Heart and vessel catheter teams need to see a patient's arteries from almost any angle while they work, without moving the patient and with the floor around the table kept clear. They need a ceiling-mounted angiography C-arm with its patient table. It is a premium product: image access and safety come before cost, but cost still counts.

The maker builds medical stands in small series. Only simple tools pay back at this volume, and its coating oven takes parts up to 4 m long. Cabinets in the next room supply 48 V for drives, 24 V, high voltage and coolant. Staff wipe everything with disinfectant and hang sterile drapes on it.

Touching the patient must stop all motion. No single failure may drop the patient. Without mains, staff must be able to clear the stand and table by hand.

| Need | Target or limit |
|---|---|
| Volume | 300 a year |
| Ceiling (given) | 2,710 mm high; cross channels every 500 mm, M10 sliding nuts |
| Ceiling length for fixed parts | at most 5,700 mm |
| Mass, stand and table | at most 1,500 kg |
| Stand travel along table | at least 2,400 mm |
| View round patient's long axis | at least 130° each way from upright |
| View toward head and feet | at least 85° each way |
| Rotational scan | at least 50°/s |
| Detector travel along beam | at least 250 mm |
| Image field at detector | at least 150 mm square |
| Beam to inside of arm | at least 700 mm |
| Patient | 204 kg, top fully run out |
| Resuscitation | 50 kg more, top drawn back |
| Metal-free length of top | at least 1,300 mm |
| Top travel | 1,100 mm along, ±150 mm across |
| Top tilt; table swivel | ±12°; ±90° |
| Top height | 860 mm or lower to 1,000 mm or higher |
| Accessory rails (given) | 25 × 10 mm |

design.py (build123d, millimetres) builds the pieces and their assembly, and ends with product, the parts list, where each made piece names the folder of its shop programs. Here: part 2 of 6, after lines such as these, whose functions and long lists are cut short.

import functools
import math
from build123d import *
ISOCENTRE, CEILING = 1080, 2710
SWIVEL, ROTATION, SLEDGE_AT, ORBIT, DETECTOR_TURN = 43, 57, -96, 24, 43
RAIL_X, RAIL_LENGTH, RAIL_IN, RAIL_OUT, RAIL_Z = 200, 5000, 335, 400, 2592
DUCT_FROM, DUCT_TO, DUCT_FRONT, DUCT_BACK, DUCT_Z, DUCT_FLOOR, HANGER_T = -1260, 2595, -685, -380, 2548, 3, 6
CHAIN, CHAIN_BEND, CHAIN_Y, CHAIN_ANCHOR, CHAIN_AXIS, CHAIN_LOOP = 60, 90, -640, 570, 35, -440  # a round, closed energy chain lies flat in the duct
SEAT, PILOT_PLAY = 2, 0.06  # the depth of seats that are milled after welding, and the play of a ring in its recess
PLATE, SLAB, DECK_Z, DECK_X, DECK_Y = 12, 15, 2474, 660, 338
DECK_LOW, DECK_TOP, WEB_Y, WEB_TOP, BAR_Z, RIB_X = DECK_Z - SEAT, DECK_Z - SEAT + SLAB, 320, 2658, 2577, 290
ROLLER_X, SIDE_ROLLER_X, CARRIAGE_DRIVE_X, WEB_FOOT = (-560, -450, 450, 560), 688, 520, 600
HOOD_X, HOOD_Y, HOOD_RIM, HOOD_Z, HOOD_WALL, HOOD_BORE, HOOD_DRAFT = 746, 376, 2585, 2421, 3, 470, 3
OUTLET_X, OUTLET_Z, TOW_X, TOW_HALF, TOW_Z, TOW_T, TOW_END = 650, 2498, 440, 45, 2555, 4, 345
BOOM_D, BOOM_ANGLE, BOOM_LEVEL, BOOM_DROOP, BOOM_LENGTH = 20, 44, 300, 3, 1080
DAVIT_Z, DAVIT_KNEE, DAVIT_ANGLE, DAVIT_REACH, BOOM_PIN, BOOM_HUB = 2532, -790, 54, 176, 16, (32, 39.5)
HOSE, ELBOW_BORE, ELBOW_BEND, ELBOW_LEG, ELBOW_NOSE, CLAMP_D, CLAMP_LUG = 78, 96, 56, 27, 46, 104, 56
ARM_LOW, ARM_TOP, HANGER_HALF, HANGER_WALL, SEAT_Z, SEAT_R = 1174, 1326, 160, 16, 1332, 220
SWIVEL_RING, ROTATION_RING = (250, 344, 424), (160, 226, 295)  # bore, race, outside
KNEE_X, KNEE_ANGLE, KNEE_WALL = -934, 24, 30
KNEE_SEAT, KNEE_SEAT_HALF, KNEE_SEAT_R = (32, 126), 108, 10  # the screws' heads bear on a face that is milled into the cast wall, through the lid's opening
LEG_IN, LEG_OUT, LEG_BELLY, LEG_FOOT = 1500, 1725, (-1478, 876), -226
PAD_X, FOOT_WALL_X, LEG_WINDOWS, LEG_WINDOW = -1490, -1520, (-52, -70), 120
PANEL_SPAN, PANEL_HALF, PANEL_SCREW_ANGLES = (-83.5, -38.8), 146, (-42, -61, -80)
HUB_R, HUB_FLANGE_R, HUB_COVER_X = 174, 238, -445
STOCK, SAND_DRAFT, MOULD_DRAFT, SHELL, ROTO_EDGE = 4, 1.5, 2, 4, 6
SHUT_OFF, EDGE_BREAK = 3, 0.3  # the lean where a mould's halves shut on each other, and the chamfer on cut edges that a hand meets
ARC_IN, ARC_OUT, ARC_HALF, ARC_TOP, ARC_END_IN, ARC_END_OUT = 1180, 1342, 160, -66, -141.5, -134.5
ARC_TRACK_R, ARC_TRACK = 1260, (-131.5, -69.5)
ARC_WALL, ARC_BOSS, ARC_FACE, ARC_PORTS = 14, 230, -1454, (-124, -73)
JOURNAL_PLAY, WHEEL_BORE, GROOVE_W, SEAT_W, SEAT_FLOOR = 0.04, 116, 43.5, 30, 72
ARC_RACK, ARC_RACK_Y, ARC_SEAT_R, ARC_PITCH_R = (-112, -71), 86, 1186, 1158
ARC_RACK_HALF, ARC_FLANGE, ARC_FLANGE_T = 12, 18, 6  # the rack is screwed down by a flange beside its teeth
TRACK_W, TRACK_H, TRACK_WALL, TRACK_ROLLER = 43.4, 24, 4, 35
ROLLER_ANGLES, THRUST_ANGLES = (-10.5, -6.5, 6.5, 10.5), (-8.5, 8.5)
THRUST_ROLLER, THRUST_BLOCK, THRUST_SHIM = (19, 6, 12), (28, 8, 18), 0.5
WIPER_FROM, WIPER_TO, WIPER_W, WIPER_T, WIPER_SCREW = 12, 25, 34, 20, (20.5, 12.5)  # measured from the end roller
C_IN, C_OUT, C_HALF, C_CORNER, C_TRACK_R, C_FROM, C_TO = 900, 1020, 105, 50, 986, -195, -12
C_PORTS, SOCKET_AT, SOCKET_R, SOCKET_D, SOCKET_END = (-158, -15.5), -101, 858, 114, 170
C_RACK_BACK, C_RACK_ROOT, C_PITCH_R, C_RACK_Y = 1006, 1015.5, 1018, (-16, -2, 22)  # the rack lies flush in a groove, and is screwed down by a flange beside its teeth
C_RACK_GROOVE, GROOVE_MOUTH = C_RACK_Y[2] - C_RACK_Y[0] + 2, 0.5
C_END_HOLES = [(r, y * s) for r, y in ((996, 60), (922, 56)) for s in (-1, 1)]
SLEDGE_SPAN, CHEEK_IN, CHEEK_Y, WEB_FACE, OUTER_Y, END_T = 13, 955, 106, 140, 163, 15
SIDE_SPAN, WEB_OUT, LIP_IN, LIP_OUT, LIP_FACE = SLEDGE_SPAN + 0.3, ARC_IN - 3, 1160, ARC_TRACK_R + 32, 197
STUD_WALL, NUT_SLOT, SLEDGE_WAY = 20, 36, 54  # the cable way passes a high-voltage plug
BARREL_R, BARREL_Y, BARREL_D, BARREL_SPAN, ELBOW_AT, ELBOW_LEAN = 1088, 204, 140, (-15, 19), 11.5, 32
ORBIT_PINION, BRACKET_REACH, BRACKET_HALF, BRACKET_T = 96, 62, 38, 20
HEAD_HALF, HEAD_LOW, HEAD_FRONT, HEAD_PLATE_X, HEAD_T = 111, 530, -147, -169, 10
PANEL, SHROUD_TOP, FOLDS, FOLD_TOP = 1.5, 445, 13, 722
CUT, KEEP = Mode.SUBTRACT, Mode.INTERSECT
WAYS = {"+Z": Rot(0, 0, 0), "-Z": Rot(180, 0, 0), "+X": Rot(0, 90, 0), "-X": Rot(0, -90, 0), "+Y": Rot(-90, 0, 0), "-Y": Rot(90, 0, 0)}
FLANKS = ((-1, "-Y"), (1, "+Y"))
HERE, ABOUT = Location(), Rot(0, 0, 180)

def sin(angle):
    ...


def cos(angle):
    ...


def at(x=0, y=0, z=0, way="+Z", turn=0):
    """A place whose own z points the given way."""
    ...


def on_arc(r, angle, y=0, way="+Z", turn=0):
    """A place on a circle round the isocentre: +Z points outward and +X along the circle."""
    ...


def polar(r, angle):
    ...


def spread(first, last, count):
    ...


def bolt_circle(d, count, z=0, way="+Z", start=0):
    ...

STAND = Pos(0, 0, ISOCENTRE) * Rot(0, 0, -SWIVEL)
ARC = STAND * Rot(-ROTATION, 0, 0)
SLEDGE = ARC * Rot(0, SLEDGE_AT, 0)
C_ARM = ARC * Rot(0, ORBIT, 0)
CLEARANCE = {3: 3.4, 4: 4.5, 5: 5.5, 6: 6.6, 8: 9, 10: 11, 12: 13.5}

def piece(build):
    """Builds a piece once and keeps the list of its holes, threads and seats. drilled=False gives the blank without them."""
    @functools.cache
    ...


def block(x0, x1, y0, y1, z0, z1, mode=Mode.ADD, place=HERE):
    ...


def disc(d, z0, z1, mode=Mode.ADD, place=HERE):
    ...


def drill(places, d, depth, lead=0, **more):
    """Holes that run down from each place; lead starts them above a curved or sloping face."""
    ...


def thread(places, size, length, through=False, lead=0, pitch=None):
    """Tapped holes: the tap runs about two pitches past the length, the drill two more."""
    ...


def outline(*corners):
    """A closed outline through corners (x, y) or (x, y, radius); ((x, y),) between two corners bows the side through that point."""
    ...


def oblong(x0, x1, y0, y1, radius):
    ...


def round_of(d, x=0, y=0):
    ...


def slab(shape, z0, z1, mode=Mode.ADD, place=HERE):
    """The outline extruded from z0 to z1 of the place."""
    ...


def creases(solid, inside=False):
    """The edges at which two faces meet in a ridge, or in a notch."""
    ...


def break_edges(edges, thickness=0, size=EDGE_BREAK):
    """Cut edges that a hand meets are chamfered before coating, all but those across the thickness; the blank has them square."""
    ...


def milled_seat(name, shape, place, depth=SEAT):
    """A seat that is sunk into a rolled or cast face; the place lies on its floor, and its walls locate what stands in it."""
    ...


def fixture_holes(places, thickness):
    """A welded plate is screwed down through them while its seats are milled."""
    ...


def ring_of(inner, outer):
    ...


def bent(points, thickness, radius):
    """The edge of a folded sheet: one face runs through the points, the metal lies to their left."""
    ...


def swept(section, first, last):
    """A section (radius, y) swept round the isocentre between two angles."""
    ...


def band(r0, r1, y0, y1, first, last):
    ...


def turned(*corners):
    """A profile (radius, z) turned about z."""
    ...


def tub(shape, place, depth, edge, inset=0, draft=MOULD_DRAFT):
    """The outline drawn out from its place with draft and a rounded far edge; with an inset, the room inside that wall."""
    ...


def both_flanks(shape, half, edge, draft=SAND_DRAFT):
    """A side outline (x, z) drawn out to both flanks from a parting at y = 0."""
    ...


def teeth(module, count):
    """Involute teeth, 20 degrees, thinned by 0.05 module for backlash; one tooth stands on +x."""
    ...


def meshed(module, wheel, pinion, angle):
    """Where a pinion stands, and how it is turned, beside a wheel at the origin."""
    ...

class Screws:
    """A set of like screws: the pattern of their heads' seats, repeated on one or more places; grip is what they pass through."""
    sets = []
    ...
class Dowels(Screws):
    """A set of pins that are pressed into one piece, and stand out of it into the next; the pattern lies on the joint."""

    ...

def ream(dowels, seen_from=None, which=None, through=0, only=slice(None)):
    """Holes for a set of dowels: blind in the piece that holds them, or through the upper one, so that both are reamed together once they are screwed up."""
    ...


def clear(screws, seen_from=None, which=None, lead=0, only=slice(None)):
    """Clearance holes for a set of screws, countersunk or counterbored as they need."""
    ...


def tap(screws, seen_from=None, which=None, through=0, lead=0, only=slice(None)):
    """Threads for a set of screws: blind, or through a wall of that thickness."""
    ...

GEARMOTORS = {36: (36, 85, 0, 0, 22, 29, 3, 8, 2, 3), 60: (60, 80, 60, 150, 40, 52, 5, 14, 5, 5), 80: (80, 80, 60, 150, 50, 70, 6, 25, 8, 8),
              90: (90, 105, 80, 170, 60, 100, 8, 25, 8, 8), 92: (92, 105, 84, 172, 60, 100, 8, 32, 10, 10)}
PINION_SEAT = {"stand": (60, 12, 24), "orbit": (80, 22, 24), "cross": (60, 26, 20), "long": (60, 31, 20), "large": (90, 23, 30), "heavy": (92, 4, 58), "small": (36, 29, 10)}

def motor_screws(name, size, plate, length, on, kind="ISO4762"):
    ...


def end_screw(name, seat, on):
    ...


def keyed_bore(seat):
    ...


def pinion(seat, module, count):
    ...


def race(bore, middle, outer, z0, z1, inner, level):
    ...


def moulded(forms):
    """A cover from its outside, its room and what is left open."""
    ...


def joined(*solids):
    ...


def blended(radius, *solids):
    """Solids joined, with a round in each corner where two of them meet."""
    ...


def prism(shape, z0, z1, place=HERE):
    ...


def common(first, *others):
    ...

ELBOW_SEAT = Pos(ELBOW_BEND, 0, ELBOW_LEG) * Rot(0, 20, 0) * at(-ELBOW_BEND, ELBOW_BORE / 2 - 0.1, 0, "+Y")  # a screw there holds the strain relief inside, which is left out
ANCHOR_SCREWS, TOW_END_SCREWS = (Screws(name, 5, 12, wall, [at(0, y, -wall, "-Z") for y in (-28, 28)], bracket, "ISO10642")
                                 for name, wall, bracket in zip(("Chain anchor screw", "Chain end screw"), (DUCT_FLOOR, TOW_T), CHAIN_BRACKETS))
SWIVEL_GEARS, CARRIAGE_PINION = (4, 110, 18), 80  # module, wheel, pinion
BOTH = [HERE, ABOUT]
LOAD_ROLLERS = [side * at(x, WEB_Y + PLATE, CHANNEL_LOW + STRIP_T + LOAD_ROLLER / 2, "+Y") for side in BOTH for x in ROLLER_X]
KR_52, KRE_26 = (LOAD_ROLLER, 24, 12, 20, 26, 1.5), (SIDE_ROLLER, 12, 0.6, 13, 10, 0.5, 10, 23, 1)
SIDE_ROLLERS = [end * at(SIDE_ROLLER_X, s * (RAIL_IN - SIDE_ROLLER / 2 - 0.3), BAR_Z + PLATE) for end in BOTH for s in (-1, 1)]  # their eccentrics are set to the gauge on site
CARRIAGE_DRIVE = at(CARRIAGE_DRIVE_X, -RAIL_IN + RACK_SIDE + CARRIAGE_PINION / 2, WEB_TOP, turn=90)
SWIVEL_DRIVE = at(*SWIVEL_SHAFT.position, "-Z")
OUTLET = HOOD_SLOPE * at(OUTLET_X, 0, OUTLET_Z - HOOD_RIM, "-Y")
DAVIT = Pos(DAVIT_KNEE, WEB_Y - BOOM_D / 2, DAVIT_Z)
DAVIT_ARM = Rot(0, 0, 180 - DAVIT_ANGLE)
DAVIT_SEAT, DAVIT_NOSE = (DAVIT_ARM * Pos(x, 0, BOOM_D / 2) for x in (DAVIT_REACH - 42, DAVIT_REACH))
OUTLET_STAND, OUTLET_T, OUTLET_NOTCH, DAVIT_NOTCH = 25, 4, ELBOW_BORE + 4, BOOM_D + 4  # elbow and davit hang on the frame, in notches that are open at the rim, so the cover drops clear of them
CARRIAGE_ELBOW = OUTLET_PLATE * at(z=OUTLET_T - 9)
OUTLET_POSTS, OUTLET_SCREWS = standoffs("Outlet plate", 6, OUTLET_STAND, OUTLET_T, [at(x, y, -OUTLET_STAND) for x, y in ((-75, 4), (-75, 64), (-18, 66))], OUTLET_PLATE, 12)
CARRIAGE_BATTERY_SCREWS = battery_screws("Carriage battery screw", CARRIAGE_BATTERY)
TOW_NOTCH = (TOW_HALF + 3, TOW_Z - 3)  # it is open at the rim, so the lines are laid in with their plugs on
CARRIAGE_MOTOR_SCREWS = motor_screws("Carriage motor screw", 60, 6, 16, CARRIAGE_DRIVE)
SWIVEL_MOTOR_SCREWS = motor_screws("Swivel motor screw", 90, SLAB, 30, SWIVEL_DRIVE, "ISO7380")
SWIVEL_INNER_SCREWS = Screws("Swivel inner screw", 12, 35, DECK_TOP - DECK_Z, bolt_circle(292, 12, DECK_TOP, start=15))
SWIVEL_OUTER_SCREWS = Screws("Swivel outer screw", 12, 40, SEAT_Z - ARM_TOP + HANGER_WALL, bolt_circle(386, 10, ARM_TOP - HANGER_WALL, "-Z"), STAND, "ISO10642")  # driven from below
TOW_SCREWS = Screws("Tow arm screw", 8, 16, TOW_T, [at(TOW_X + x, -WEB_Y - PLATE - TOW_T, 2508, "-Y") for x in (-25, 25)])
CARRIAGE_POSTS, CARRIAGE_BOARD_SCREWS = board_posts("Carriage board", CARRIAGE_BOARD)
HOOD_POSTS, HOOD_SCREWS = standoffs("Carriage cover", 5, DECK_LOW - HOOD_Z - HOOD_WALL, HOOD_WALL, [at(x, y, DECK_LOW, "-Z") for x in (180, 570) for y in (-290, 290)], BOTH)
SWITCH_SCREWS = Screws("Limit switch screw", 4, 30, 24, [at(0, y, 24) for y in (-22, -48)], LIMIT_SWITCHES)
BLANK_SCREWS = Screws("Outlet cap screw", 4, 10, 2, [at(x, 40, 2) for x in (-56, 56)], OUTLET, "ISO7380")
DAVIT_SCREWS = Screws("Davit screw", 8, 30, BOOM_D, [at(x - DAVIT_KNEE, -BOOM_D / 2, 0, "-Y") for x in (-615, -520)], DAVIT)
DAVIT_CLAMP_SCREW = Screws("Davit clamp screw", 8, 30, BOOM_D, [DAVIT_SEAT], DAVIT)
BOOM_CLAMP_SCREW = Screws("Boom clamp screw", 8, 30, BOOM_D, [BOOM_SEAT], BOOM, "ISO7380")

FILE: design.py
@piece
def make_carriage_deck():
    with BuildPart() as part:
        end = [(WEB_FOOT, DECK_Y, 5), (WEB_FOOT, 180, 20), (DECK_X, 180, 15), (DECK_X, -180, 15), (WEB_FOOT, -180, 20), (WEB_FOOT, -DECK_Y, 5)]  # the corners are the cables' way to the hose
        slab(outline(*end, *[(-x, -y, r) for x, y, r in end]), DECK_LOW, DECK_TOP)
        disc(SWIVEL_RING[0] - 20, DECK_LOW, DECK_TOP, CUT)
        for end in BOTH:
            slab(oblong(500, 620, -140, 140, 40), DECK_LOW, DECK_TOP, CUT, end)
        break_edges(creases(part.part))
        milled_seat("bearing seat", ring_of(SWIVEL_RING[0] - PILOT_PLAY, SWIVEL_RING[1] + 2), at(z=DECK_Z, way="-Z"))
        drill([SWIVEL_DRIVE * WAYS["-Z"]], GEARMOTORS[90][4], SLAB + 1, ream=True)
        clear(SWIVEL_MOTOR_SCREWS, HERE)
        clear(SWIVEL_INNER_SCREWS)
        tap(HOOD_POSTS, HERE, through=SLAB)
        tap(CARRIAGE_POSTS, HERE, through=SLAB)
        tap(CARRIAGE_BATTERY_SCREWS, HERE)
        fixture_holes([at(x, y, DECK_TOP) for x in (-230, 230) for y in (-220, 220)], SLAB)
    return part.part


@piece
def make_carriage_web():
    with BuildPart() as part:
        face = at(0, WEB_Y + PLATE, 0, "-Y")
        side = [(WEB_FOOT - 8, DECK_TOP), (WEB_FOOT - 8, DAVIT_Z - 12, 10), (DECK_X - 10, DAVIT_Z - 12), (DECK_X - 10, BAR_Z), (600, BAR_Z), (600, WEB_TOP, 8)]
        slab(outline(*side, *[(-x, *rest) for x, *rest in side[::-1]]), 0, PLATE, place=face)
        for x, half in ((-TOW_X, 55), (0, 175), (TOW_X, 55)):
            slab(oblong(x - half, x + half, DECK_TOP + 40, RAIL_Z, 15), 0, PLATE, CUT, face)
        break_edges(creases(part.part), PLATE)
        drill(LOAD_ROLLERS[:4], 20, PLATE + 1, ream=True)
        tap(DAVIT_SCREWS, HERE, through=PLATE)
        tap(TOW_SCREWS, ABOUT, through=PLATE)
        tap(OUTLET_POSTS, HERE, through=PLATE)
    return part.part


@piece
def make_carriage_rib():
    with BuildPart() as part:
        slab(outline((-WEB_Y, DECK_TOP), (WEB_Y, DECK_TOP), (WEB_Y, DECK_TOP + 130), (-WEB_Y, DECK_TOP + 130)), -PLATE / 2, PLATE / 2, place=Plane.YZ.location)
        slab(oblong(-150, 150, DECK_TOP + 30, DECK_TOP + 100, 30), -PLATE, PLATE, CUT, Plane.YZ.location)  # cable way
        break_edges(creases(part.part), PLATE)
    return part.part


@piece
def make_guide_bar():
    with BuildPart() as part:
        slab(oblong(608, SIDE_ROLLER_X + 22, -DECK_Y - 4, DECK_Y + 4, 8), BAR_Z, BAR_Z + PLATE)
        break_edges(creases(part.part))
        drill(SIDE_ROLLERS[:2], KRE_26[3], PLATE + 1, ream=True)
    return part.part


@piece
def make_motor_tie():
    with BuildPart() as part:
        slab(oblong(CARRIAGE_DRIVE_X - 50, CARRIAGE_DRIVE_X + 50, -WEB_Y - 6, WEB_Y + 6, 5), WEB_TOP, WEB_TOP + 6)
        break_edges(creases(part.part))
        drill([CARRIAGE_DRIVE * Pos(0, 0, 6)], GEARMOTORS[60][4], 7, ream=True)
        clear(CARRIAGE_MOTOR_SCREWS, HERE)
        tap(SWITCH_SCREWS, HERE, through=6)
    return part.part


@piece
def make_tow_arm():
    """It reaches out under the near rail, tows the energy chain and carries the lines in."""
    with BuildPart() as part:
        foot, reach, first, last = -WEB_Y - PLATE, CHAIN_Y + 2 * CHAIN_BEND - CHAIN_AXIS - 5, TOW_END - 20, TOW_X + TOW_HALF
        slab(bent([(reach, TOW_Z), (foot - TOW_T, TOW_Z), (foot - TOW_T, DECK_TOP + 8)], TOW_T, TOW_T), first, last, place=Plane.YZ.location)
        slab(oblong(first - 30, TOW_X - TOW_HALF, -RAIL_OUT, 0, 20), DECK_Z, RAIL_Z, CUT)
        clear(TOW_SCREWS)
        clear(TOW_END_SCREWS, HERE)
    return part.part


@piece
def make_limit_switch():
    with BuildPart() as part:
        slab(oblong(-13, 13, -60, 0, 2), 0, 24)
        clear(SWITCH_SCREWS)
    return part.part


def hood_body(wall):
    """The forming runs on past the seam, where it is trimmed."""
    return tub(oblong(-40, HOOD_X, -HOOD_Y, HOOD_Y, 34), at(z=HOOD_RIM, way="-Z"), HOOD_RIM - HOOD_Z, 24, wall, HOOD_DRAFT)


@piece
def make_carriage_cover():
    with BuildPart() as part:
        add(hood_body(0))
        add(hood_body(HOOD_WALL), mode=CUT)
        split(bisect_by=Plane.YZ.offset(1))
        disc(HOOD_BORE, HOOD_Z - 1, HOOD_Z + 10, CUT)
        clear(HOOD_SCREWS)
        drill([OUTLET], OUTLET_NOTCH, HOOD_WALL + 2, 1)
        block(OUTLET_X - OUTLET_NOTCH / 2, OUTLET_X + OUTLET_NOTCH / 2, -HOOD_Y - 1, -HOOD_Y + 12, OUTLET_Z, HOOD_RIM + 1, CUT)
        block(HOOD_X - 12, HOOD_X + 1, -DAVIT.position.Y - DAVIT_NOTCH / 2, -DAVIT.position.Y + DAVIT_NOTCH / 2, DAVIT_Z - DAVIT_NOTCH / 2, HOOD_RIM + 1, CUT)
        block(TOW_X - TOW_NOTCH[0], TOW_X + TOW_NOTCH[0], -HOOD_Y - 1, -HOOD_Y + 10, TOW_NOTCH[1], HOOD_RIM + 1, CUT)
        drill(BLANK_SCREWS.places(), CLEARANCE[4], HOOD_WALL + 3)
    return part.part


@piece
def make_outlet_cap():
    with BuildPart() as part:
        slab(outline((-62, HOOD_RIM - OUTLET_Z, 4), (-62, 0), ((0, -62),), (62, 0), (62, HOOD_RIM - OUTLET_Z, 4)), 0, 2)
        clear(BLANK_SCREWS)
    return part.part


@piece
def make_outlet_plate():
    """It carries the hose's elbow behind the cover's notch."""
    with BuildPart() as part:
        slab(outline((-88, 80, 6), (-88, -20, 10), (-50, -58, 10), (58, -58, 20), (58, 80, 6)), 0, OUTLET_T)
        disc(ELBOW_BORE + 0.2, 0, OUTLET_T, CUT)
        clear(OUTLET_SCREWS)
    return part.part


@piece
def make_blind_grommet():
    """It fills the davit's notch; its outer lip lies on z = 0."""
    with BuildPart() as part:
        for lip, z0, z1 in ((2, 0, 2), (-0.3, -HOOD_WALL, 0), (1, -HOOD_WALL - 2, -HOOD_WALL)):
            half = DAVIT_NOTCH / 2 + lip
            slab(oblong(-half, half, -half, HOOD_RIM - DAVIT_Z, 1), z0, z1)
    return part.part


@piece
def make_davit():
    """It reaches out through the cover and carries the boom's pivot."""
    with BuildPart() as part:
        block(-6, -500 - DAVIT_KNEE, -BOOM_D / 2, BOOM_D / 2, -BOOM_D / 2, BOOM_D / 2)
        slab(oblong(-16, DAVIT_REACH + 16, -16, 16, 15), -BOOM_D / 2, BOOM_D / 2, place=DAVIT_ARM)
        break_edges(creases(part.part), BOOM_D)
        clear(DAVIT_SCREWS)
        clear(DAVIT_CLAMP_SCREW)
        thread([DAVIT_NOSE], 12, BOOM_D, True)
    return part.part


@piece
def make_boom_hub():
    with BuildPart() as part:
        side, height = BOOM_HUB
        block(-side / 2, side / 2, -side / 2, side / 2, 0, height)
        drill([at(z=height)], BOOM_PIN, height + 1, ream=True)
    return part.part


# level over the carriage's elbow, then down to pass under the cable duct
BOOM_PATH = [(BOOM_HUB[0] / 2, 0), (BOOM_LEVEL, 0), (BOOM_LEVEL + (BOOM_LENGTH - BOOM_LEVEL) * cos(BOOM_DROOP), -(BOOM_LENGTH - BOOM_LEVEL) * sin(BOOM_DROOP))]


@piece
def make_hose_boom():
    with BuildPart() as part:
        with BuildLine(Plane.XZ) as path:
            FilletPolyline(*BOOM_PATH, radius=5 * BOOM_D)
        with BuildSketch(Plane.YZ.offset(BOOM_PATH[0][0])):
            Circle(BOOM_D / 2)
        sweep(path=path.line)
        clear(BOOM_CLAMP_SCREW)
    return part.part


@piece
def make_swivel_inner_ring():
    with BuildPart() as part:
        add(race(*SWIVEL_RING, ISOCENTRE + SEAT_Z + 8, DECK_Z, True, ISOCENTRE + SEAT_Z + 28))
        tap(SWIVEL_INNER_SCREWS)
    return part.part


@piece
def make_swivel_outer_ring():
    with BuildPart() as part:
        slab(teeth(*SWIVEL_GEARS[:2]), SEAT_Z + 22, SEAT_Z + 52)
        disc(400, SEAT_Z, SEAT_Z + 52, CUT)
        add(race(*SWIVEL_RING, SEAT_Z, SEAT_Z + 52, False, SEAT_Z + 28))
        tap(SWIVEL_OUTER_SCREWS)
    return part.part


@piece
def make_swivel_pinion():
    return pinion("large", *SWIVEL_GEARS[::2])


# ================================================================ hanger
ROTATION_GEARS, PINION_ANGLE, WHEEL_X, WHEEL_FACE = (3, 84, 21), 35, -1532, 34
NEEDLE, PINION_TEETH, PINION_END, PINION_RECESS = (50, 58, 24), (22, 52), 93, 42  # the bearing that the pinion's far end runs in, and places along the pinion
TOE_D, TOE_HEIGHT, TOE_CONE = 22, 7.5, 4  # the drive plate stands on three conical toes, in countersinks
KNEE = Plane((KNEE_X, 0, ARM_LOW), (-sin(KNEE_ANGLE), 0, cos(KNEE_ANGLE)), (cos(KNEE_ANGLE), 0, sin(KNEE_ANGLE))).location
KNEE_CABLE_WAY = KNEE * Pos(80, 0, 0)
AXIS = at(way="+X")  # the rotation axis: its z is the stand's x
DRIVE_X, DRIVE_SEAT_X = WHEEL_X - (WHEEL_FACE + sum(PINION_TEETH)) / 2, FOOT_WALL_X + TOE_CONE + 0.5
ROTATION_SHAFT = ARC * AXIS * Pos(0, 0, DRIVE_X) * meshed(*ROTATION_GEARS, PINION_ANGLE + ROTATION)
ROTATION_DRIVE = STAND * AXIS * Pos(0, 0, DRIVE_X) * Pos(meshed(*ROTATION_GEARS, PINION_ANGLE).position) * Rot(0, 0, -90)
NEEDLE_LIP, NEEDLE_CAP, NEEDLE_BOSS = 54, 1.8, 48
PINION_CAP = ROTATION_DRIVE * at(z=PAD_X - DRIVE_X - NEEDLE_CAP - 0.2)
PINION_BEARING = PINION_CAP * at(z=-NEEDLE[2])  # bearing and cap are shut in between a lip of the leg and the rotation bearing's outer ring
LINER_D, LINER_WALL, LINER_FLANGE, LINER_LENGTH = WHEEL_BORE - 2, 4, 156, 224
LINER = ARC * AXIS * at(z=WHEEL_X - WHEEL_FACE + 6)
LINER_SCREWS = Screws("Axis liner screw", 4, 12, LINER_WALL, bolt_circle(142, 3, -LINER_WALL, "-Z", 90), LINER, "ISO7380")
LEG_ANCHOR_AT, ARC_ANCHOR_AT, STAND_KEY = -45, -116, on_arc(1610, -80, HANGER_HALF, "+Y")
TWIST_BRACKETS = [STAND * on_arc(-FOOT_WALL_X, LEG_ANCHOR_AT), ARC * on_arc(ARC_OUT - ARC_WALL - 0.65, ARC_ANCHOR_AT, 0, "-Z")]  # the ends of the chain that takes up the rotation
LEG_ANCHOR_SCREWS, ARC_ANCHOR_SCREWS = (Screws(name, 5, length, wall, [screw * Pos(0, 0, wall - DUCT_FLOOR) for screw in ANCHOR_SCREWS.pattern], bracket, "ISO10642")
                                        for (name, length, wall), bracket in zip((("Leg anchor screw", 30, 19.2), ("Arc anchor screw", 25, 13.9)), TWIST_BRACKETS))
DRIVE_SPOTS = [(70, 124), (181, 26), (181, -22)]
ARM_PORT = at(-760, HANGER_HALF + 3, ARM_TOP - 72, "+Y")
ARM_ELBOW = STAND * ARM_PORT * at(z=-18, turn=180)
KNEE_SCREWS = Screws("Knee screw", 12, 55, KNEE_WALL, [KNEE * at(t, y, KNEE_WALL) for t in (42, 116) for y in (-98, -62, 62, 98)], STAND)
KNEE_DOWELS = Dowels("Knee dowel", 12, 40, 18, [KNEE * at(79, y) for y in (-120, 120)], STAND)
LID_SCREWS = Screws("Arm lid screw", 4, 10, 2, [at(x, y, ARM_TOP + 2) for x in (-930, -610) for y in (-128, 128)], STAND, "ISO7380")
HUB_SCREWS = Screws("Hub cover screw", 5, 12, SHELL, [at(x, y, ARM_LOW - SHELL, "-Z") for x in (-400, 20) for y in (-110, 110)], STAND, "ISO7380")
PANEL_SCREWS = Screws("Leg panel screw", 4, 10, PANEL, [on_arc(LEG_IN - PANEL, a, 0, "-Z") for a in PANEL_SCREW_ANGLES], STAND, "ISO7380")
BEARING_SCREWS = Screws("Rotation bearing screw", 10, 45, 24, [AXIS * p for p in bolt_circle(270, 12, PAD_X + 24, start=PINION_ANGLE - 15)], STAND, sunk=12)
WHEEL_SCREWS = Screws("Rotation wheel screw", 10, 130, ARC_FACE - WHEEL_X + WHEEL_FACE - 6, [AXIS * p for p in bolt_circle(184, 12, WHEEL_X - WHEEL_FACE + 6, "-Z")], ARC)
WHEEL_DOWELS = Dowels("Rotation wheel dowel", 12, 40, 18, [AXIS * p for p in bolt_circle(138, 2, ARC_FACE, "-Z")], ARC)  # they centre the outer arc on the wheel
ROTATION_MOTOR_SCREWS = motor_screws("Rotation motor screw", 92, PLATE, 25, ROTATION_DRIVE, "ISO7380")
ROTATION_END_SCREW = end_screw("Rotation pinion screw", "heavy", ROTATION_SHAFT)
DRIVE_PLATE_SCREWS = Screws("Drive plate screw", 10, 85, DRIVE_SEAT_X - DRIVE_X, [AXIS * at(x, y, DRIVE_X, "-Z") for x, y in DRIVE_SPOTS], STAND)
HATCH_SCREWS = Screws("Hatch screw", 5, 10, 2, [at(-LEG_OUT + 2, y, z, "-X") for y in (-90, 90) for z in (LEG_FOOT + 14, 152)], STAND, "ISO7380")


def nose(x0, r):
    """The plan of the top arm: square at x0, round about the swivel axis."""
    return outline((x0, -r, 30), (0, -r), ((r, 0),), (0, r), (x0, r, 30))


@functools.cache
def arm_forms():
    """The top arm's pattern, with machining stock, and its core."""
    top = at(z=ARM_TOP, way="-Z")
    with BuildPart() as pattern:
        add(tub(nose(-1100, HANGER_HALF), top, ARM_TOP - ARM_LOW, 10, draft=SAND_DRAFT))
        add(tub(oblong(-1100, HUB_COVER_X - 6, -HANGER_HALF - 4, HANGER_HALF + 4, 14), top, 128, 3, draft=SAND_DRAFT))  # raised side panels
        split(bisect_by=Plane(KNEE * Pos(0, 0, -STOCK)))
        add(tub(round_of(2 * SEAT_R), top, 16, 3, draft=3))
        add(tub(round_of(2 * SEAT_R), at(z=ARM_TOP), SEAT_Z - ARM_TOP + STOCK, 0, draft=3))
    with BuildPart() as core:
        slab(nose(-1100, HANGER_HALF - HANGER_WALL - 2), ARM_LOW + HANGER_WALL, ARM_TOP - HANGER_WALL)
        fillet(core.edges().filter_by(Axis.Z, reverse=True), 6)
        split(bisect_by=Plane(KNEE * Pos(0, 0, KNEE_WALL + SEAT)))
    prints = [tub(shape, at(z=ARM_TOP - HANGER_WALL - 1), 63, 0, draft=3) for shape in (round_of(249), oblong(-962, -590, -121, 121, 10))]
    return pattern.part, core.part, prints


def knee_seat():
    """The room over the knee screws' seat: upright walls, and a round where they meet it."""
    first, last = KNEE_SEAT
    with BuildPart() as room:
        with BuildSketch(Plane(KNEE * Pos((first + last) / 2, 0, KNEE_WALL + KNEE_SEAT_R))):
            Rectangle(last - first, 2 * KNEE_SEAT_HALF)
        extrude(amount=ARM_TOP - ARM_LOW, dir=(0, 0, 1))
        offset(amount=KNEE_SEAT_R)
    return room.part


@piece
def make_top_arm():
    with BuildPart() as part:
        moulded(arm_forms())
        split(bisect_by=Plane(KNEE))
        flange = part.faces().filter_by(Plane(KNEE)).sort_by(Axis.X)[0]
        break_edges(flange.edges().filter_by_position(Axis.Z, KNEE_CABLE_WAY.position.Z, ARM_TOP + 1), size=0.5)  # where the side panels and the top stand over the leg
        disc(SWIVEL_RING[2] + PILOT_PLAY, SEAT_Z, SEAT_Z + STOCK + 1, CUT)
        add(knee_seat(), mode=CUT)
        drill([KNEE_CABLE_WAY * WAYS["-Z"]], 70, KNEE_WALL + 1)
        drill([ARM_PORT], ELBOW_BORE, HANGER_WALL + 6, 1)
        clear(KNEE_SCREWS)
        ream(KNEE_DOWELS, through=KNEE_WALL + SEAT)
        clear(SWIVEL_OUTER_SCREWS)
        drill([screw * Pos(0, 0, ARM_TOP - HANGER_WALL - ARM_LOW) for screw in SWIVEL_OUTER_SCREWS.pattern[4:7]], 30, HANGER_WALL + 1)  # for the screws inside the arm, and their driver
        tap(LID_SCREWS, through=HANGER_WALL)
        tap(HUB_SCREWS, through=HANGER_WALL)
    return part.part


@piece
def make_arm_lid():
    with BuildPart() as part:
        slab(oblong(-975, -570, -142, 142, 15), ARM_TOP, ARM_TOP + 2)
        break_edges(creases(part.part))
        clear(LID_SCREWS)
    return part.part


@functools.cache
def hub_cover_forms():
    rim, end, depth = at(z=SEAT_Z, way="-Z"), HUB_COVER_X - 80, SEAT_Z - ARM_LOW + SHELL
    mouth = at(HUB_COVER_X, 0, SEAT_Z - depth / 2, "+X") * Rot(0, -SHUT_OFF, 0)  # the open end leans, and the mould shuts on it

    def body(wall):
        plan = outline((end, -HUB_R - 4, 20), (60, -HUB_FLANGE_R + 14, 20), (60, HUB_FLANGE_R - 14, 20), (end, HUB_R + 4, 20))
        slope = outline((end - 10, SEAT_Z + 20, 20), (end - 10, ARM_LOW + 6, 20), (-385, ARM_LOW + 6, 60), (-5, ARM_LOW + 84, 30), (22, SEAT_Z + 20, 20))
        with BuildSketch() as side:
            add(slope)
            if wall:
                offset(amount=-wall)
        with BuildPart() as wings:
            add(common(tub(plan, rim, SEAT_Z - ARM_LOW, 0, wall), prism(side.sketch, -260, 260, at(way="-Y"))))
            split(bisect_by=Plane(mouth))
            low = wings.edges().filter_by_position(Axis.Z, ARM_LOW, SEAT_Z - 1).filter_by_position(Axis.X, HUB_COVER_X + 10, HUB_R)
            fillet(low.filter_by(lambda edge: abs(edge.center().Y) > HANGER_HALF), 1.5 * SHELL - wall)
        with BuildPart() as hub:
            add(tub(nose(end, HUB_R), rim, depth, 12, wall))
            split(bisect_by=Plane(mouth))
        return blended(SHELL / 2 + wall, hub.part, wings.part, tub(round_of(2 * HUB_FLANGE_R), rim, 28, 9, wall))
    return body(0), body(SHELL), []


@piece
def make_hub_cover():
    with BuildPart() as part:
        moulded(hub_cover_forms())
        clear(HUB_SCREWS)
    return part.part


def knee_point(t, out=0):
    spot = (KNEE * Pos(t, 0, out)).position
    return spot.X, spot.Z


@functools.cache
def leg_forms():
    """The leg's pattern, with machining stock, and its core."""
    depth, back = (ARM_TOP - ARM_LOW) / cos(KNEE_ANGLE), -LEG_OUT - 1

    def side(inner, wall, radius):
        return outline(polar(inner, -36), knee_point(depth - wall - 22, 50), ((LEG_BELLY[0] + wall * 0.85, LEG_BELLY[1] - wall * 0.55),),
                       (back + wall, 172, 200 - wall), (back + wall, LEG_FOOT + wall, radius), (-inner, LEG_FOOT + wall, radius), (-inner, 0), (polar(inner, -64),))
    with BuildPart() as pattern:
        add(both_flanks(side(LEG_IN, 0, 16), HANGER_HALF - 2.5, 10))
        slab(side(LEG_IN + 26, 16, 8), -HANGER_HALF, HANGER_HALF, place=at(way="-Y"))  # raised field on each flank
        low, side_y, _ = (round(v) + NEEDLE_BOSS for v in meshed(*ROTATION_GEARS, PINION_ANGLE).position)
        boss = outline((50, -side_y), (low, -side_y, NEEDLE_BOSS - 4), (low + 4, 0), (low, side_y, NEEDLE_BOSS - 4), (50, side_y))  # it holds the pinion's bearing all round, and runs on across the parting
        pad = joined(*[prism(shape, FOOT_WALL_X + 8, PAD_X + 12, AXIS) for shape in (round_of(310), boss)])
        add(common(pad, both_flanks(oblong(-1600, PAD_X + STOCK + 1, -200, 200, 5), 170, 0)))
        for s in (-1, 1):
            split(bisect_by=Plane(KNEE * Pos(0, 0, STOCK + 1.5) * Rot(s * 1.2, 0, 0)), keep=Keep.BOTTOM)
    with BuildPart() as core:
        add(both_flanks(side(-FOOT_WALL_X, HANGER_WALL + 2, 12), HANGER_HALF - HANGER_WALL, 8, 0))
        split(bisect_by=Plane(KNEE * Pos(0, 0, -KNEE_WALL - 4)), keep=Keep.BOTTOM)
    prints = [prism(round_of(LEG_WINDOW), -60, 40, on_arc(LEG_IN, a)) for a in LEG_WINDOWS]
    prints += [prism(round_of(208), FOOT_WALL_X - 20, PAD_X + 50, AXIS), both_flanks(oblong(back - 50, back + 45, LEG_FOOT + 26, 140, 14), 137, 8)]
    prints += [prism(oblong(back - 50, -LEG_OUT + 4, LEG_FOOT - 4, 232, 2), -HANGER_HALF - 1, HANGER_HALF + 1, at(way="-Y"))]  # the core forms the hatch face, flat
    return pattern.part, core.part, prints


@piece
def make_hanger_leg():
    with BuildPart() as part:
        moulded(leg_forms())
        split(bisect_by=Plane(KNEE), keep=Keep.BOTTOM)
        disc(ROTATION_RING[2] + PILOT_PLAY, PAD_X, PAD_X + 20, CUT, AXIS)
        disc(NEEDLE[1], 0, 40, CUT, STAND.inverse() * PINION_BEARING)
        disc(NEEDLE_LIP, -8, 0, CUT, STAND.inverse() * PINION_BEARING)
        drill([AXIS * at(x, y, FOOT_WALL_X, "-Z") for x, y in DRIVE_SPOTS], 8.5, 8, countersink=TOE_D + 1)
        drill([KNEE_CABLE_WAY], 70, KNEE_WALL + 12)
        tap(KNEE_SCREWS)
        ream(KNEE_DOWELS)
        tap(BEARING_SCREWS, through=PAD_X - FOOT_WALL_X)
        tap(DRIVE_PLATE_SCREWS, through=-DRIVE_SEAT_X - LEG_IN)
        tap(HATCH_SCREWS)
        tap(PANEL_SCREWS, lead=0.3)
        clear(LEG_ANCHOR_SCREWS, STAND, lead=0.3)
        thread([STAND_KEY], 16, HANGER_WALL, True, pitch=1)
    return part.part


@piece
def make_leg_panel():
    with BuildPart() as part:
        add(band(LEG_IN - PANEL, LEG_IN, -PANEL_HALF, PANEL_HALF, *PANEL_SPAN))
        break_edges(creases(part.part), PANEL, 0.4)
        clear(PANEL_SCREWS, lead=0.3)
    return part.part

@piece
def make_leg_hatch():
    with BuildPart() as part:
        slab(oblong(-146, 146, LEG_FOOT + 5, 161, 14), -LEG_OUT + 2, -LEG_OUT + 4, place=Plane.YZ.location)
        break_edges(creases(part.part))
        clear(HATCH_SCREWS)
    return part.part


@piece
def make_rotation_outer_ring():
    with BuildPart() as part:
        add(AXIS * race(*ROTATION_RING, PAD_X, ARC_FACE - 1, False, PAD_X + 18))
        clear(BEARING_SCREWS)
    return part.part


@piece
def make_rotation_inner_ring():
    with BuildPart() as part:
        add(AXIS * race(*ROTATION_RING, PAD_X + 1, ARC_FACE, True, PAD_X + 18))
        clear(WHEEL_SCREWS)
    return part.part


def wheel_profile():
    """Rim, hub and journal of the rotation wheel: (radius, place along the axis). The journal fits the bearing and ends short of the outer arc, so the screws clamp the inner ring."""
    back, tip = WHEEL_X - WHEEL_FACE, ROTATION_GEARS[0] * (ROTATION_GEARS[1] + 2) / 2
    bore, journal = WHEEL_BORE / 2, (ROTATION_RING[0] - JOURNAL_PLAY) / 2
    return [(bore, back + 7.5), (bore + 1.5, back + 6), (104, back + 6), (110, back), (tip, back), (tip, WHEEL_X), (102, WHEEL_X), (102, PAD_X + 1), (journal, PAD_X + 1), (journal, ARC_FACE - 2), (journal - 1, ARC_FACE - 1), (bore, ARC_FACE - 1)]


@piece
def make_rotation_wheel():
    with BuildPart() as part:
        add(turned(*wheel_profile()))
        slab(teeth(*ROTATION_GEARS[:2]), WHEEL_X - WHEEL_FACE - 1, ARC_FACE + 10, KEEP)
        clear(WHEEL_SCREWS, ARC * AXIS)
        ream(WHEEL_DOWELS, ARC * AXIS, through=WHEEL_SCREWS.grip)
        tap(LINER_SCREWS, ARC * AXIS)
    return part.part


@piece
def make_axis_liner():
    """It lines the bores of wheel and outer arc, so that the chain touches no metal edge."""
    with BuildPart() as part:
        r, t, slope = LINER_D / 2, LINER_WALL, math.tan(math.radians(0.6))
        tip = r - slope * LINER_LENGTH
        add(turned((r - t + slope * t, -t, 2 * t), (LINER_FLANGE / 2, -t), (LINER_FLANGE / 2 - 0.1, 0), (r, 0, t / 2), (tip, LINER_LENGTH, 1), (tip - t, LINER_LENGTH, 2.5)))
        clear(LINER_SCREWS)
    return part.part


@piece
def make_rotation_pinion():
    """It is carried at both ends: by the gearmotor's shaft, and by a needle bearing in the leg."""
    with BuildPart() as part:
        _, out, width = PINION_SEAT["heavy"]
        disc(NEEDLE[0] - 0.02, out, PINION_END)
        chamfer(part.edges().group_by(Axis.Z)[-1], 1)
        slab(teeth(*ROTATION_GEARS[::2]), *PINION_TEETH)
        disc(PINION_RECESS, out + width, PINION_END, CUT)
        keyed_bore("heavy")
    return part.part


def drive_plan():
    return outline((56, 137, 12), (56, 106, 10), (86, 44, 20), (166, -36, 10), (195, -36, 14), (195, 137, 18))


def drive_feet():
    with BuildSketch() as sketch:
        add(round_of(TOE_D + 2, *DRIVE_SPOTS[0]))
        add(outline((148, -16, 8), (168, -35, 8), (194, -35, 13), (194, 100, 6), (177, 100, 6), (177, 42, 11), (148, 42, 8)))
    return sketch.sketch


def drive_toes():
    with BuildSketch() as sketch, Locations(*DRIVE_SPOTS):
        Circle(TOE_D / 2)
    return sketch.sketch


@piece
def make_drive_plate():
    """It is milled in one piece with its feet, so the tooth force finds no joint but the toes."""
    with BuildPart() as part:
        slab(drive_plan(), DRIVE_X, DRIVE_X + PLATE)
        slab(drive_feet(), DRIVE_X + PLATE, DRIVE_SEAT_X - TOE_HEIGHT)
        slab(drive_toes(), DRIVE_SEAT_X - TOE_HEIGHT, DRIVE_SEAT_X)
        chamfer(part.edges().group_by(Axis.Z)[-1], TOE_CONE)
        drill([(STAND * AXIS).inverse() * ROTATION_DRIVE * Pos(0, 0, PLATE)], GEARMOTORS[92][4], PLATE + 1, ream=True)
        clear(ROTATION_MOTOR_SCREWS, STAND * AXIS)
        clear(DRIVE_PLATE_SCREWS, STAND * AXIS)
    return part.part


@piece
def make_spacer(d, bore, length):
    with BuildPart() as part:
        disc(d, 0, length)
        disc(bore, 0, length, CUT)
    return part.part


@piece
def make_disc(d, thickness):
    with BuildPart() as part:
        disc(d, 0, thickness)
    return part.part


# ================================================================ outer arc
TRACK_FLOOR = ARC_HALF + 2 - TRACK_H
ARC_TRACK_MID, C_TRACK = sum(ARC_TRACK) / 2, (C_FROM + 0.2, C_TO - 0.2)
C_TRACK_MID = sum(C_TRACK) / 2
C_RACK = (C_TRACK[0], C_TRACK[0] + 179.6)
HEAD_SUNK = 0.3  # the wipers pass over the track screws
PORT_PLUG, PLUG_D = ARC * on_arc(ARC_OUT - 0.6, ARC_PORTS[1]), HOSE + 3.9
ARC_TRACKS = [ARC * Rot(0, ARC_TRACK_MID, 0) * side * Pos(0, TRACK_FLOOR, 0) for side in BOTH]
C_TRACKS = [C_ARM * Rot(0, C_TRACK_MID, 0) * side * Pos(0, C_HALF - TRACK_H, 0) for side in BOTH]


def track_screws(name, r, span, count, on):
    half = (span[1] - span[0]) / 2 - 1.5
    return Screws(name, 4, 12, TRACK_WALL - HEAD_SUNK, [on_arc(r, a, TRACK_WALL - HEAD_SUNK, "+Y") for a in spread(-half, half, count)], on, "ISO10642", hole=4.8)


ARC_TRACK_SCREWS = track_screws("Arc track screw", ARC_TRACK_R, ARC_TRACK, 7, ARC_TRACKS)
C_TRACK_SCREWS = track_screws("C track screw", C_TRACK_R, C_TRACK, 16, C_TRACKS)
ARC_RACK_SCREWS = Screws("Arc rack screw", 6, 20, ARC_FLANGE_T, [on_arc(ARC_SEAT_R - ARC_FLANGE_T, a, ARC_RACK_Y + ARC_RACK_HALF + ARC_FLANGE / 2, "-Z")
                                                                 for a in spread(ARC_RACK[0] + 1, ARC_RACK[1] - 1, 9)], ARC, "ISO10642")
C_RACK_SCREWS = Screws("C rack screw", 5, 20, C_RACK_ROOT - C_RACK_BACK, [on_arc(C_RACK_ROOT, a, sum(C_RACK_Y[:2]) / 2) for a in spread(C_RACK[0] + 1, C_RACK[1] - 1, 19)], C_ARM, "ISO10642")


def curved_slot(r, width, first, last):
    """A slot with round ends along an arc round the isocentre, in (x, z)."""
    with BuildSketch() as sketch:
        SlotArc(Edge.make_three_point_arc(polar(r, first), polar(r, (first + last) / 2), polar(r, last)), width)
    return sketch.sketch


def arc_groove():
    return curved_slot(ARC_TRACK_R, GROOVE_W, *ARC_TRACK)


def arc_rack_seat():
    return curved_slot(ARC_SEAT_R - SEAT_W / 2, SEAT_W, *ARC_RACK)


@functools.cache
def arc_forms():
    """The outer arc's pattern, with machining stock, and its core."""
    def body(wall, half, lean):
        inner, outer, trim = ARC_IN + 1.3 * wall, ARC_OUT - wall, math.degrees(1.4 * wall / ARC_IN)
        flank = [(inner + lean, half, 8), (outer - lean, half, 8)]
        section = outline((inner, 0), *flank, (outer, 0), *[(r, -y, edge) for r, y, edge in flank[::-1]])
        toe, heel = Vector(polar(ARC_IN, ARC_END_IN + 1.4 * trim)), Vector(polar(ARC_OUT, ARC_END_OUT + 1.4 * trim))
        ends = outline(polar(600, ARC_TOP - trim), polar(1900, ARC_TOP - trim), polar(1900, -100), tuple(heel + (heel - toe))[:2], tuple(toe + (toe - heel))[:2])
        return common(swept(section, ARC_END_IN - 2, ARC_TOP + 2), both_flanks(ends, half, 8))
    with BuildPart() as pattern:
        add(body(0, ARC_HALF, 4))
        add(common(prism(round_of(ARC_BOSS), ARC_FACE - 20, -ARC_OUT + 20, AXIS), both_flanks(oblong(ARC_FACE - STOCK - 1, -1200, -200, 200, 5), 170, 0)))
    prints = [prism(round_of(WHEEL_BORE), ARC_FACE - 60, -ARC_OUT + 40, AXIS)] + [prism(round_of(HOSE - 4), -40, 50, on_arc(ARC_OUT, a)) for a in ARC_PORTS]
    return pattern.part, body(ARC_WALL, TRACK_FLOOR - ARC_WALL, 2), prints


@piece
def make_outer_arc():
    with BuildPart() as part:
        moulded(arc_forms())
        split(bisect_by=Plane.YZ.offset(ARC_FACE))
        for s in (-1, 1):
            slab(arc_groove(), s * TRACK_FLOOR, s * (ARC_HALF + 5), CUT, at(way="-Y"))
        slab(arc_rack_seat(), -ARC_HALF - 5, -SEAT_FLOOR, CUT, at(way="-Y"))
        drill([on_arc(ARC_OUT, a) for a in ARC_PORTS], HOSE + 4, ARC_WALL + 6, 1)
        tap(WHEEL_SCREWS)
        ream(WHEEL_DOWELS)
        tap(ARC_TRACK_SCREWS, ARC, through=ARC_WALL)
        tap(ARC_RACK_SCREWS, through=ARC_WALL, lead=0.1)
        clear(ARC_ANCHOR_SCREWS, ARC, lead=0.3)
    return part.part


@piece
def make_port_plug():
    with BuildPart() as part:
        disc(HOSE + 14, 0, 3)
        disc(PLUG_D, -12, 0)
    return part.part


def track(r, span, screws):
    w, half = TRACK_W / 2, (span[1] - span[0]) / 2
    with BuildPart() as part:
        add(swept(outline((r - w, 0), (r + w, 0), (r + w, TRACK_H), (r + w - TRACK_WALL, TRACK_H), (r + w - TRACK_WALL, TRACK_WALL),
                          (r - w + TRACK_WALL, TRACK_WALL), (r - w + TRACK_WALL, TRACK_H), (r - w, TRACK_H)), -half, half))
        break_edges(part.edges().filter_by(GeomType.CIRCLE).group_by(Axis.Y)[-1])
        clear(screws, lead=HEAD_SUNK)
    return part.part


@piece
def make_arc_track():
    return track(ARC_TRACK_R, ARC_TRACK, ARC_TRACK_SCREWS)


@piece
def make_c_track():
    return track(C_TRACK_R, C_TRACK, C_TRACK_SCREWS)


@piece
def make_arc_rack():
    with BuildPart() as part:
        side = ARC_RACK_Y + ARC_RACK_HALF
        add(band(ARC_PITCH_R, ARC_SEAT_R, ARC_RACK_Y - ARC_RACK_HALF, side, *ARC_RACK))
        add(band(ARC_SEAT_R - ARC_FLANGE_T, ARC_SEAT_R, side, side + ARC_FLANGE, *ARC_RACK))
        clear(ARC_RACK_SCREWS)
    return part.part


@piece
def make_c_rack():
    with BuildPart() as part:
        add(band(C_RACK_BACK, C_RACK_ROOT, *C_RACK_Y[:2], *C_RACK))
        add(band(C_RACK_BACK, C_PITCH_R, *C_RACK_Y[1:], *C_RACK))
        clear(C_RACK_SCREWS)
    return part.part


# ================================================================ sledge: it rolls on the outer arc, and the C rolls in it
SIDES = [SLEDGE * side for side in BOTH]  # far, near
ENDS = [side * Rot(0, SLEDGE_SPAN, 0) for side in SIDES]  # upper, lower


def orbit_drive(r, y, way):
    reach = END_T + BRACKET_REACH
    return at(-reach, y, math.sqrt(r * r - reach * reach), way, 180)


SLEDGE_DRIVE = ENDS[0] * orbit_drive(ARC_PITCH_R - ORBIT_PINION / 2, ARC_RACK_Y + ARC_RACK_HALF - sum(PINION_SEAT["orbit"][1:]), "+Y")
ORBIT_DRIVE = ENDS[1] * orbit_drive(C_PITCH_R + ORBIT_PINION / 2, PINION_SEAT["orbit"][1] - C_RACK_Y[1], "-Y")
ORBIT_DRIVES = [SLEDGE_DRIVE, ORBIT_DRIVE]
KRE_35 = (TRACK_ROLLER, 18, 0.8, 20, 14, 1, 16, 32.5, 1.5)
SET_ANGLE = math.degrees(math.asin((TRACK_W / 2 - TRACK_WALL - TRACK_ROLLER / 2) / KRE_35[5]))  # the eccentrics set the end rollers against the outer flank, the others against the inner one
C_ROLLERS, ARC_ROLLERS = ([on_arc(r, a, y, "-Y", s * SET_ANGLE) for a, s in zip(ROLLER_ANGLES, (1, -1, -1, 1))] for r, y in ((C_TRACK_R, CHEEK_Y), (ARC_TRACK_R, OUTER_Y)))
CHEEKS = ((C_TRACK_R, CHEEK_Y), (ARC_TRACK_R, OUTER_Y))
THRUST_BLOCKS = [side * on_arc(r, a, y, "-Y") for side in SIDES for r, y in CHEEKS for a in THRUST_ANGLES]
THRUST_AXLE = CHEEK_Y - (C_HALF - TRACK_H + TRACK_WALL) - THRUST_ROLLER[0] / 2 - 0.05  # the shim is chosen to leave this play over the track's floor
THRUST_PIN = THRUST_BLOCK[1] + 2 * THRUST_ROLLER[2]
THRUST_ROLLERS = [place * at(0, s * THRUST_BLOCK[1] / 2, THRUST_AXLE, way) for place in THRUST_BLOCKS for s, way in FLANKS]  # they run on either side of the track's screws
THRUST_SCREWS = Screws("Thrust block screw", 5, 30, STUD_WALL + THRUST_SHIM, [at(x, 0, -STUD_WALL, "-Z") for x in (-9, 9)], THRUST_BLOCKS)
WIPERS = [side * on_arc(r, a, y, "-Y", turn) for side in SIDES for r, y in CHEEKS for a, turn in ((ROLLER_ANGLES[0], 180), (ROLLER_ANGLES[-1], 0))]
WIPER_SCREWS = Screws("Wiper screw", 3, 30, WIPER_T, [at(WIPER_SCREW[0], s * WIPER_SCREW[1], WIPER_T) for s in (-1, 1)], WIPERS, "ISO10642")
LOCK_WASHER = (30, 17, 3)
LOCK_WASHERS = [side * roller * at(KRE_35[5], 0, -STUD_WALL, "-Z") for side in SIDES for roller in (*C_ROLLERS, *ARC_ROLLERS)]
BARREL_PORT = on_arc(BARREL_R, -ELBOW_AT, BARREL_Y) * Rot(ELBOW_LEAN - 90, 0, 0)
BARREL_ELBOWS = [side * BARREL_PORT * at(z=44, turn=turn) for side, turn in zip(SIDES, (180, -4))]
SLEDGE_CABLE_WAY = on_arc(BARREL_R, -4, WEB_FACE, "+Y")
SIDE_SCREWS = Screws("Sledge screw", 8, 50, WEB_FACE - CHEEK_Y, [Rot(0, s * SLEDGE_SPAN, 0) * at(-s * END_T / 2, WEB_FACE, r, "+Y") for s in (-1, 1) for r in (1045, 1090, 1138)], SIDES, "ISO10642")
SIDE_DOWELS = Dowels("Sledge dowel", 6, 20, 8, [at(-END_T / 2, s * CHEEK_Y, r, way) for s, way in FLANKS for r in (1066, 1116)], ENDS)
CHEEK_SCREWS = Screws("Cheek cover screw", 4, 8, PANEL, [on_arc(1017, a, WEB_FACE + PANEL, "+Y") for a in (-11, 11)], SIDES, "ISO7380")
LIP_SCREWS = Screws("Lip cover screw", 4, 8, PANEL, [on_arc(1228, a, LIP_FACE + PANEL, "+Y") for a in (-11, 11)], SIDES, "ISO7380")
BARREL_SCREWS = Screws("Barrel screw", 5, 16, SHELL, [on_arc(BARREL_R, a, WEB_FACE + SHELL, "+Y") for a in (-7, 9)], SIDES, "ISO7380")
ORBIT_MOTOR_SCREWS = motor_screws("Orbit motor screw", 80, BRACKET_T, 30, ORBIT_DRIVES, "ISO10642")
ORBIT_END_SCREW = end_screw("Orbit pinion screw", "orbit", ORBIT_DRIVE)
SLEDGE_END_SCREW = end_screw("Sledge pinion screw", "orbit", SLEDGE_DRIVE)
BRACKET_SCREWS = Screws("Motor bracket screw", 8, 30, END_T, [at(-BRACKET_REACH - END_T, y, BRACKET_T / 2, "-X") for y in (-28, 0, 28)], ORBIT_DRIVES, "ISO7380")
BRACKET_DOWELS = Dowels("Motor bracket dowel", 6, 20, 8, [at(-BRACKET_REACH, y, BRACKET_T / 2, "-X") for y in (-14, 14)], ORBIT_DRIVES)


@piece
def make_sledge_side():
    with BuildPart() as part:
        add(swept(outline((CHEEK_IN, CHEEK_Y), (WEB_OUT, CHEEK_Y), (WEB_OUT, OUTER_Y), (LIP_OUT, OUTER_Y), (LIP_OUT, LIP_FACE), (LIP_IN, LIP_FACE), (LIP_IN, WEB_FACE),
                          (CHEEK_IN, WEB_FACE)), -SIDE_SPAN, SIDE_SPAN))
        for r, y, face in ((C_TRACK_R, CHEEK_Y, WEB_FACE), (ARC_TRACK_R, OUTER_Y, LIP_FACE)):
            milled_seat("slot for the lock nuts", curved_slot(r, NUT_SLOT, ROLLER_ANGLES[0], ROLLER_ANGLES[-1]), at(0, y + STUD_WALL, 0, "+Y", 180), face - y - STUD_WALL)
        drill([*C_ROLLERS, *ARC_ROLLERS], KRE_35[3], STUD_WALL + 1, ream=True)
        clear(THRUST_SCREWS, SIDES[0], range(4))
        tap(WIPER_SCREWS, SIDES[0], range(4))
        drill([SLEDGE_CABLE_WAY], SLEDGE_WAY, WEB_FACE - CHEEK_Y + 1)
        clear(SIDE_SCREWS)
        ream(SIDE_DOWELS, SIDES[0], (0,), SIDE_SCREWS.grip, slice(2, 4))
        ream(SIDE_DOWELS, SIDES[0], (1,), SIDE_SCREWS.grip, slice(0, 2))
        for screws in (CHEEK_SCREWS, LIP_SCREWS, BARREL_SCREWS):
            tap(screws)
    return part.part


@piece
def make_thrust_block():
    """It carries two needle rollers on one pin; they run on the track's floor, and bear the C when that lies flat."""
    with BuildPart() as part:
        half, thick = THRUST_BLOCK[0] / 2, THRUST_BLOCK[1] / 2
        block(-half, half, -thick, thick, THRUST_SHIM, THRUST_SHIM + THRUST_BLOCK[2])
        drill([at(0, thick, THRUST_AXLE, "+Y")], THRUST_ROLLER[1] - 0.03, 2 * thick + 1, ream=True)  # a press fit
        tap(THRUST_SCREWS)
    return part.part


@piece
def make_thrust_shim():
    with BuildPart() as part:
        slab(oblong(-THRUST_BLOCK[0] / 2, THRUST_BLOCK[0] / 2, -THRUST_BLOCK[1] / 2, THRUST_BLOCK[1] / 2, 1), 0, THRUST_SHIM)
        drill([screw * Pos(0, 0, -STUD_WALL) for screw in THRUST_SCREWS.pattern], THRUST_SCREWS.hole, THRUST_SHIM + 0.5)
    return part.part


@piece
def make_track_wiper():
    """It fills the track ahead of an end roller, and pushes fingers, drapes and lines away from the nip."""
    with BuildPart() as part:
        slab(oblong(WIPER_FROM, WIPER_TO, -WIPER_W / 2, WIPER_W / 2, 0.5), 0, WIPER_T)
        disc(TRACK_ROLLER + 4 * KRE_35[5], 0, WIPER_T, CUT)
        clear(WIPER_SCREWS)
    return part.part


@piece
def make_sledge_end():
    """Both ends are alike, and have the holes of both motor brackets. They shut the gaps to the C and the arc against fingers, and clear the arc rack's teeth."""
    with BuildPart() as part:
        notch = ARC_RACK_Y - 16
        side = [(CHEEK_Y, C_OUT + 3), (CHEEK_Y, ARC_PITCH_R - 6), (notch, ARC_PITCH_R - 6, 3), (notch, ARC_IN - 6, 3)]
        slab(outline(*side, *[(-y, *rest) for y, *rest in side[::-1]]), -END_T, 0, place=Plane.YZ.location)
        tap(SIDE_SCREWS, ENDS[0], (0,), only=slice(3, 6))
        tap(SIDE_SCREWS, ENDS[0], (1,), only=slice(0, 3))
        ream(SIDE_DOWELS)
        for k, end in enumerate(ENDS):
            clear(BRACKET_SCREWS, end, (k,))
            ream(BRACKET_DOWELS, end, (k,), END_T)
    return part.part


@piece
def make_motor_bracket():
    """It stands on its edge, in the line of the tooth force."""
    with BuildPart() as part:
        half = BRACKET_HALF
        slab(outline((-BRACKET_REACH, -half), (half, -half, 8), (half, half, 8), (-BRACKET_REACH, half)), 0, BRACKET_T)
        drill([at(z=BRACKET_T)], GEARMOTORS[80][4], BRACKET_T + 1, ream=True)
        clear(ORBIT_MOTOR_SCREWS)
        tap(BRACKET_SCREWS)
        ream(BRACKET_DOWELS)
    return part.part


@piece
def make_cheek_cover():
    with BuildPart() as part:
        add(band(CHEEK_IN, 1030, WEB_FACE, WEB_FACE + PANEL, -SIDE_SPAN, SIDE_SPAN))
        break_edges(creases(part.part), PANEL)
        clear(CHEEK_SCREWS)
    return part.part


@piece
def make_lip_cover():
    with BuildPart() as part:
        add(band(1215, LIP_OUT, LIP_FACE, LIP_FACE + PANEL, -SIDE_SPAN, SIDE_SPAN))
        break_edges(creases(part.part), PANEL)
        clear(LIP_SCREWS)
    return part.part


def barrel_body(wall):
    trim = math.degrees(wall / BARREL_R)
    with BuildSketch() as section:
        add(round_of(BARREL_D - 2 * wall, BARREL_R, BARREL_Y))
        split(bisect_by=Plane.XZ.offset(-WEB_FACE - wall), keep=Keep.BOTTOM)
        fillet(section.vertices().group_by(Axis.Y)[0], 16 - wall)
    with BuildPart() as part:
        add(swept(section.sketch, BARREL_SPAN[0] + trim, BARREL_SPAN[1] - trim))
        fillet(part.edges().filter_by(lambda edge: edge.length < 500), ROTO_EDGE - wall)
    return part.part


@piece
def make_hose_barrel():
    with BuildPart() as part:
        add(barrel_body(0))
        add(barrel_body(SHELL), mode=CUT)
        drill([BARREL_PORT * Pos(0, 0, BARREL_D / 2)], ELBOW_BORE, 30, 1)
        drill([SLEDGE_CABLE_WAY * WAYS["-Z"]], SLEDGE_WAY, SHELL + 6)
        clear(BARREL_SCREWS)
        drill([p * Pos(0, 0, BARREL_Y + BARREL_D / 2 - WEB_FACE - SHELL) for p in BARREL_SCREWS.pattern], 11, SHELL + 1, 0.5)  # for the driver
    return part.part


# ================================================================ C
def c_outline():
    return outline((C_IN, -C_HALF, C_CORNER), (C_OUT, -C_HALF, 3), (C_OUT, C_HALF, 3), (C_IN, C_HALF, C_CORNER))


def c_room(first, last):
    """What a cover leaves open for the C."""
    inner, half = C_IN - 0.6, C_HALF + 1
    return swept(outline((inner, -half, C_CORNER - 4), (C_OUT + 20, -half), (C_OUT + 20, half), (inner, half, C_CORNER - 4)), first, last)


def c_section(stock=0):
    """The grooves for the tracks and the rack are extruded with stock, and milled after bending; their flared mouths are left as chamfers."""
    def groove(width, depth, place):
        side = [(width / 2 - stock, stock - depth), (width / 2 - stock, -stock - GROOVE_MOUTH), (width / 2 + GROOVE_MOUTH + 1, 1)]
        return place * outline(*side, *[(-x, y) for x, y in side[::-1]])
    room = [(C_IN + 8, 36), (C_IN + 14, 42), (C_IN + 28, 42), (C_IN + 36, 50), (C_IN + 36, 69),  # a rib in each corner takes the end screws
            (C_OUT - 38, 69), (C_OUT - 38, 54), (C_OUT - 24, 40)]
    with BuildSketch() as sketch:
        add(c_outline())
        add(outline(*room, *[(r, -y) for r, y in room[::-1]]), mode=CUT)
        with Locations(*[(C_OUT, s * y) for s in (-1, 1) for y in (40, 84)]):
            Circle(3, mode=CUT)
        fillet(sketch.vertices().filter_by_position(Axis.X, C_OUT - 0.1, C_OUT + 0.1).filter_by_position(Axis.Y, -90, 90), GROOVE_MOUTH)
        add(groove(C_RACK_GROOVE, C_OUT - C_RACK_BACK, Pos(C_OUT, (C_RACK_Y[0] + C_RACK_Y[2]) / 2) * Rot(0, 0, -90)), mode=CUT)
        for turn in (0, 180):
            add(groove(GROOVE_W, TRACK_H, Pos(C_TRACK_R, 0) * Rot(0, 0, turn) * Pos(0, C_HALF)), mode=CUT)
    return sketch.sketch


def c_end_screws(name, angle, way, plate):
    return Screws(name, 10, 35, plate, [on_arc(r, angle, y, way) * Pos(0, 0, plate) for r, y in C_END_HOLES], C_ARM)


TUBE_END_SCREWS, HEAD_END_SCREWS = c_end_screws("Tube bracket screw", C_FROM, "-X", HEAD_T), c_end_screws("Head plate screw", C_TO, "+X", HEAD_T + SEAT)
SOCKET = on_arc(SOCKET_R, SOCKET_AT)
SOCKET_ELBOW = C_ARM * SOCKET * at(0, SOCKET_END - 12, 0, "+Y", 168)
ELBOWS = [CARRIAGE_ELBOW, ARM_ELBOW, *BARREL_ELBOWS, SOCKET_ELBOW]
ELBOW_SCREWS = Screws("Elbow screw", 4, 8, 0, [ELBOW_SEAT], ELBOWS, "ISO7380")
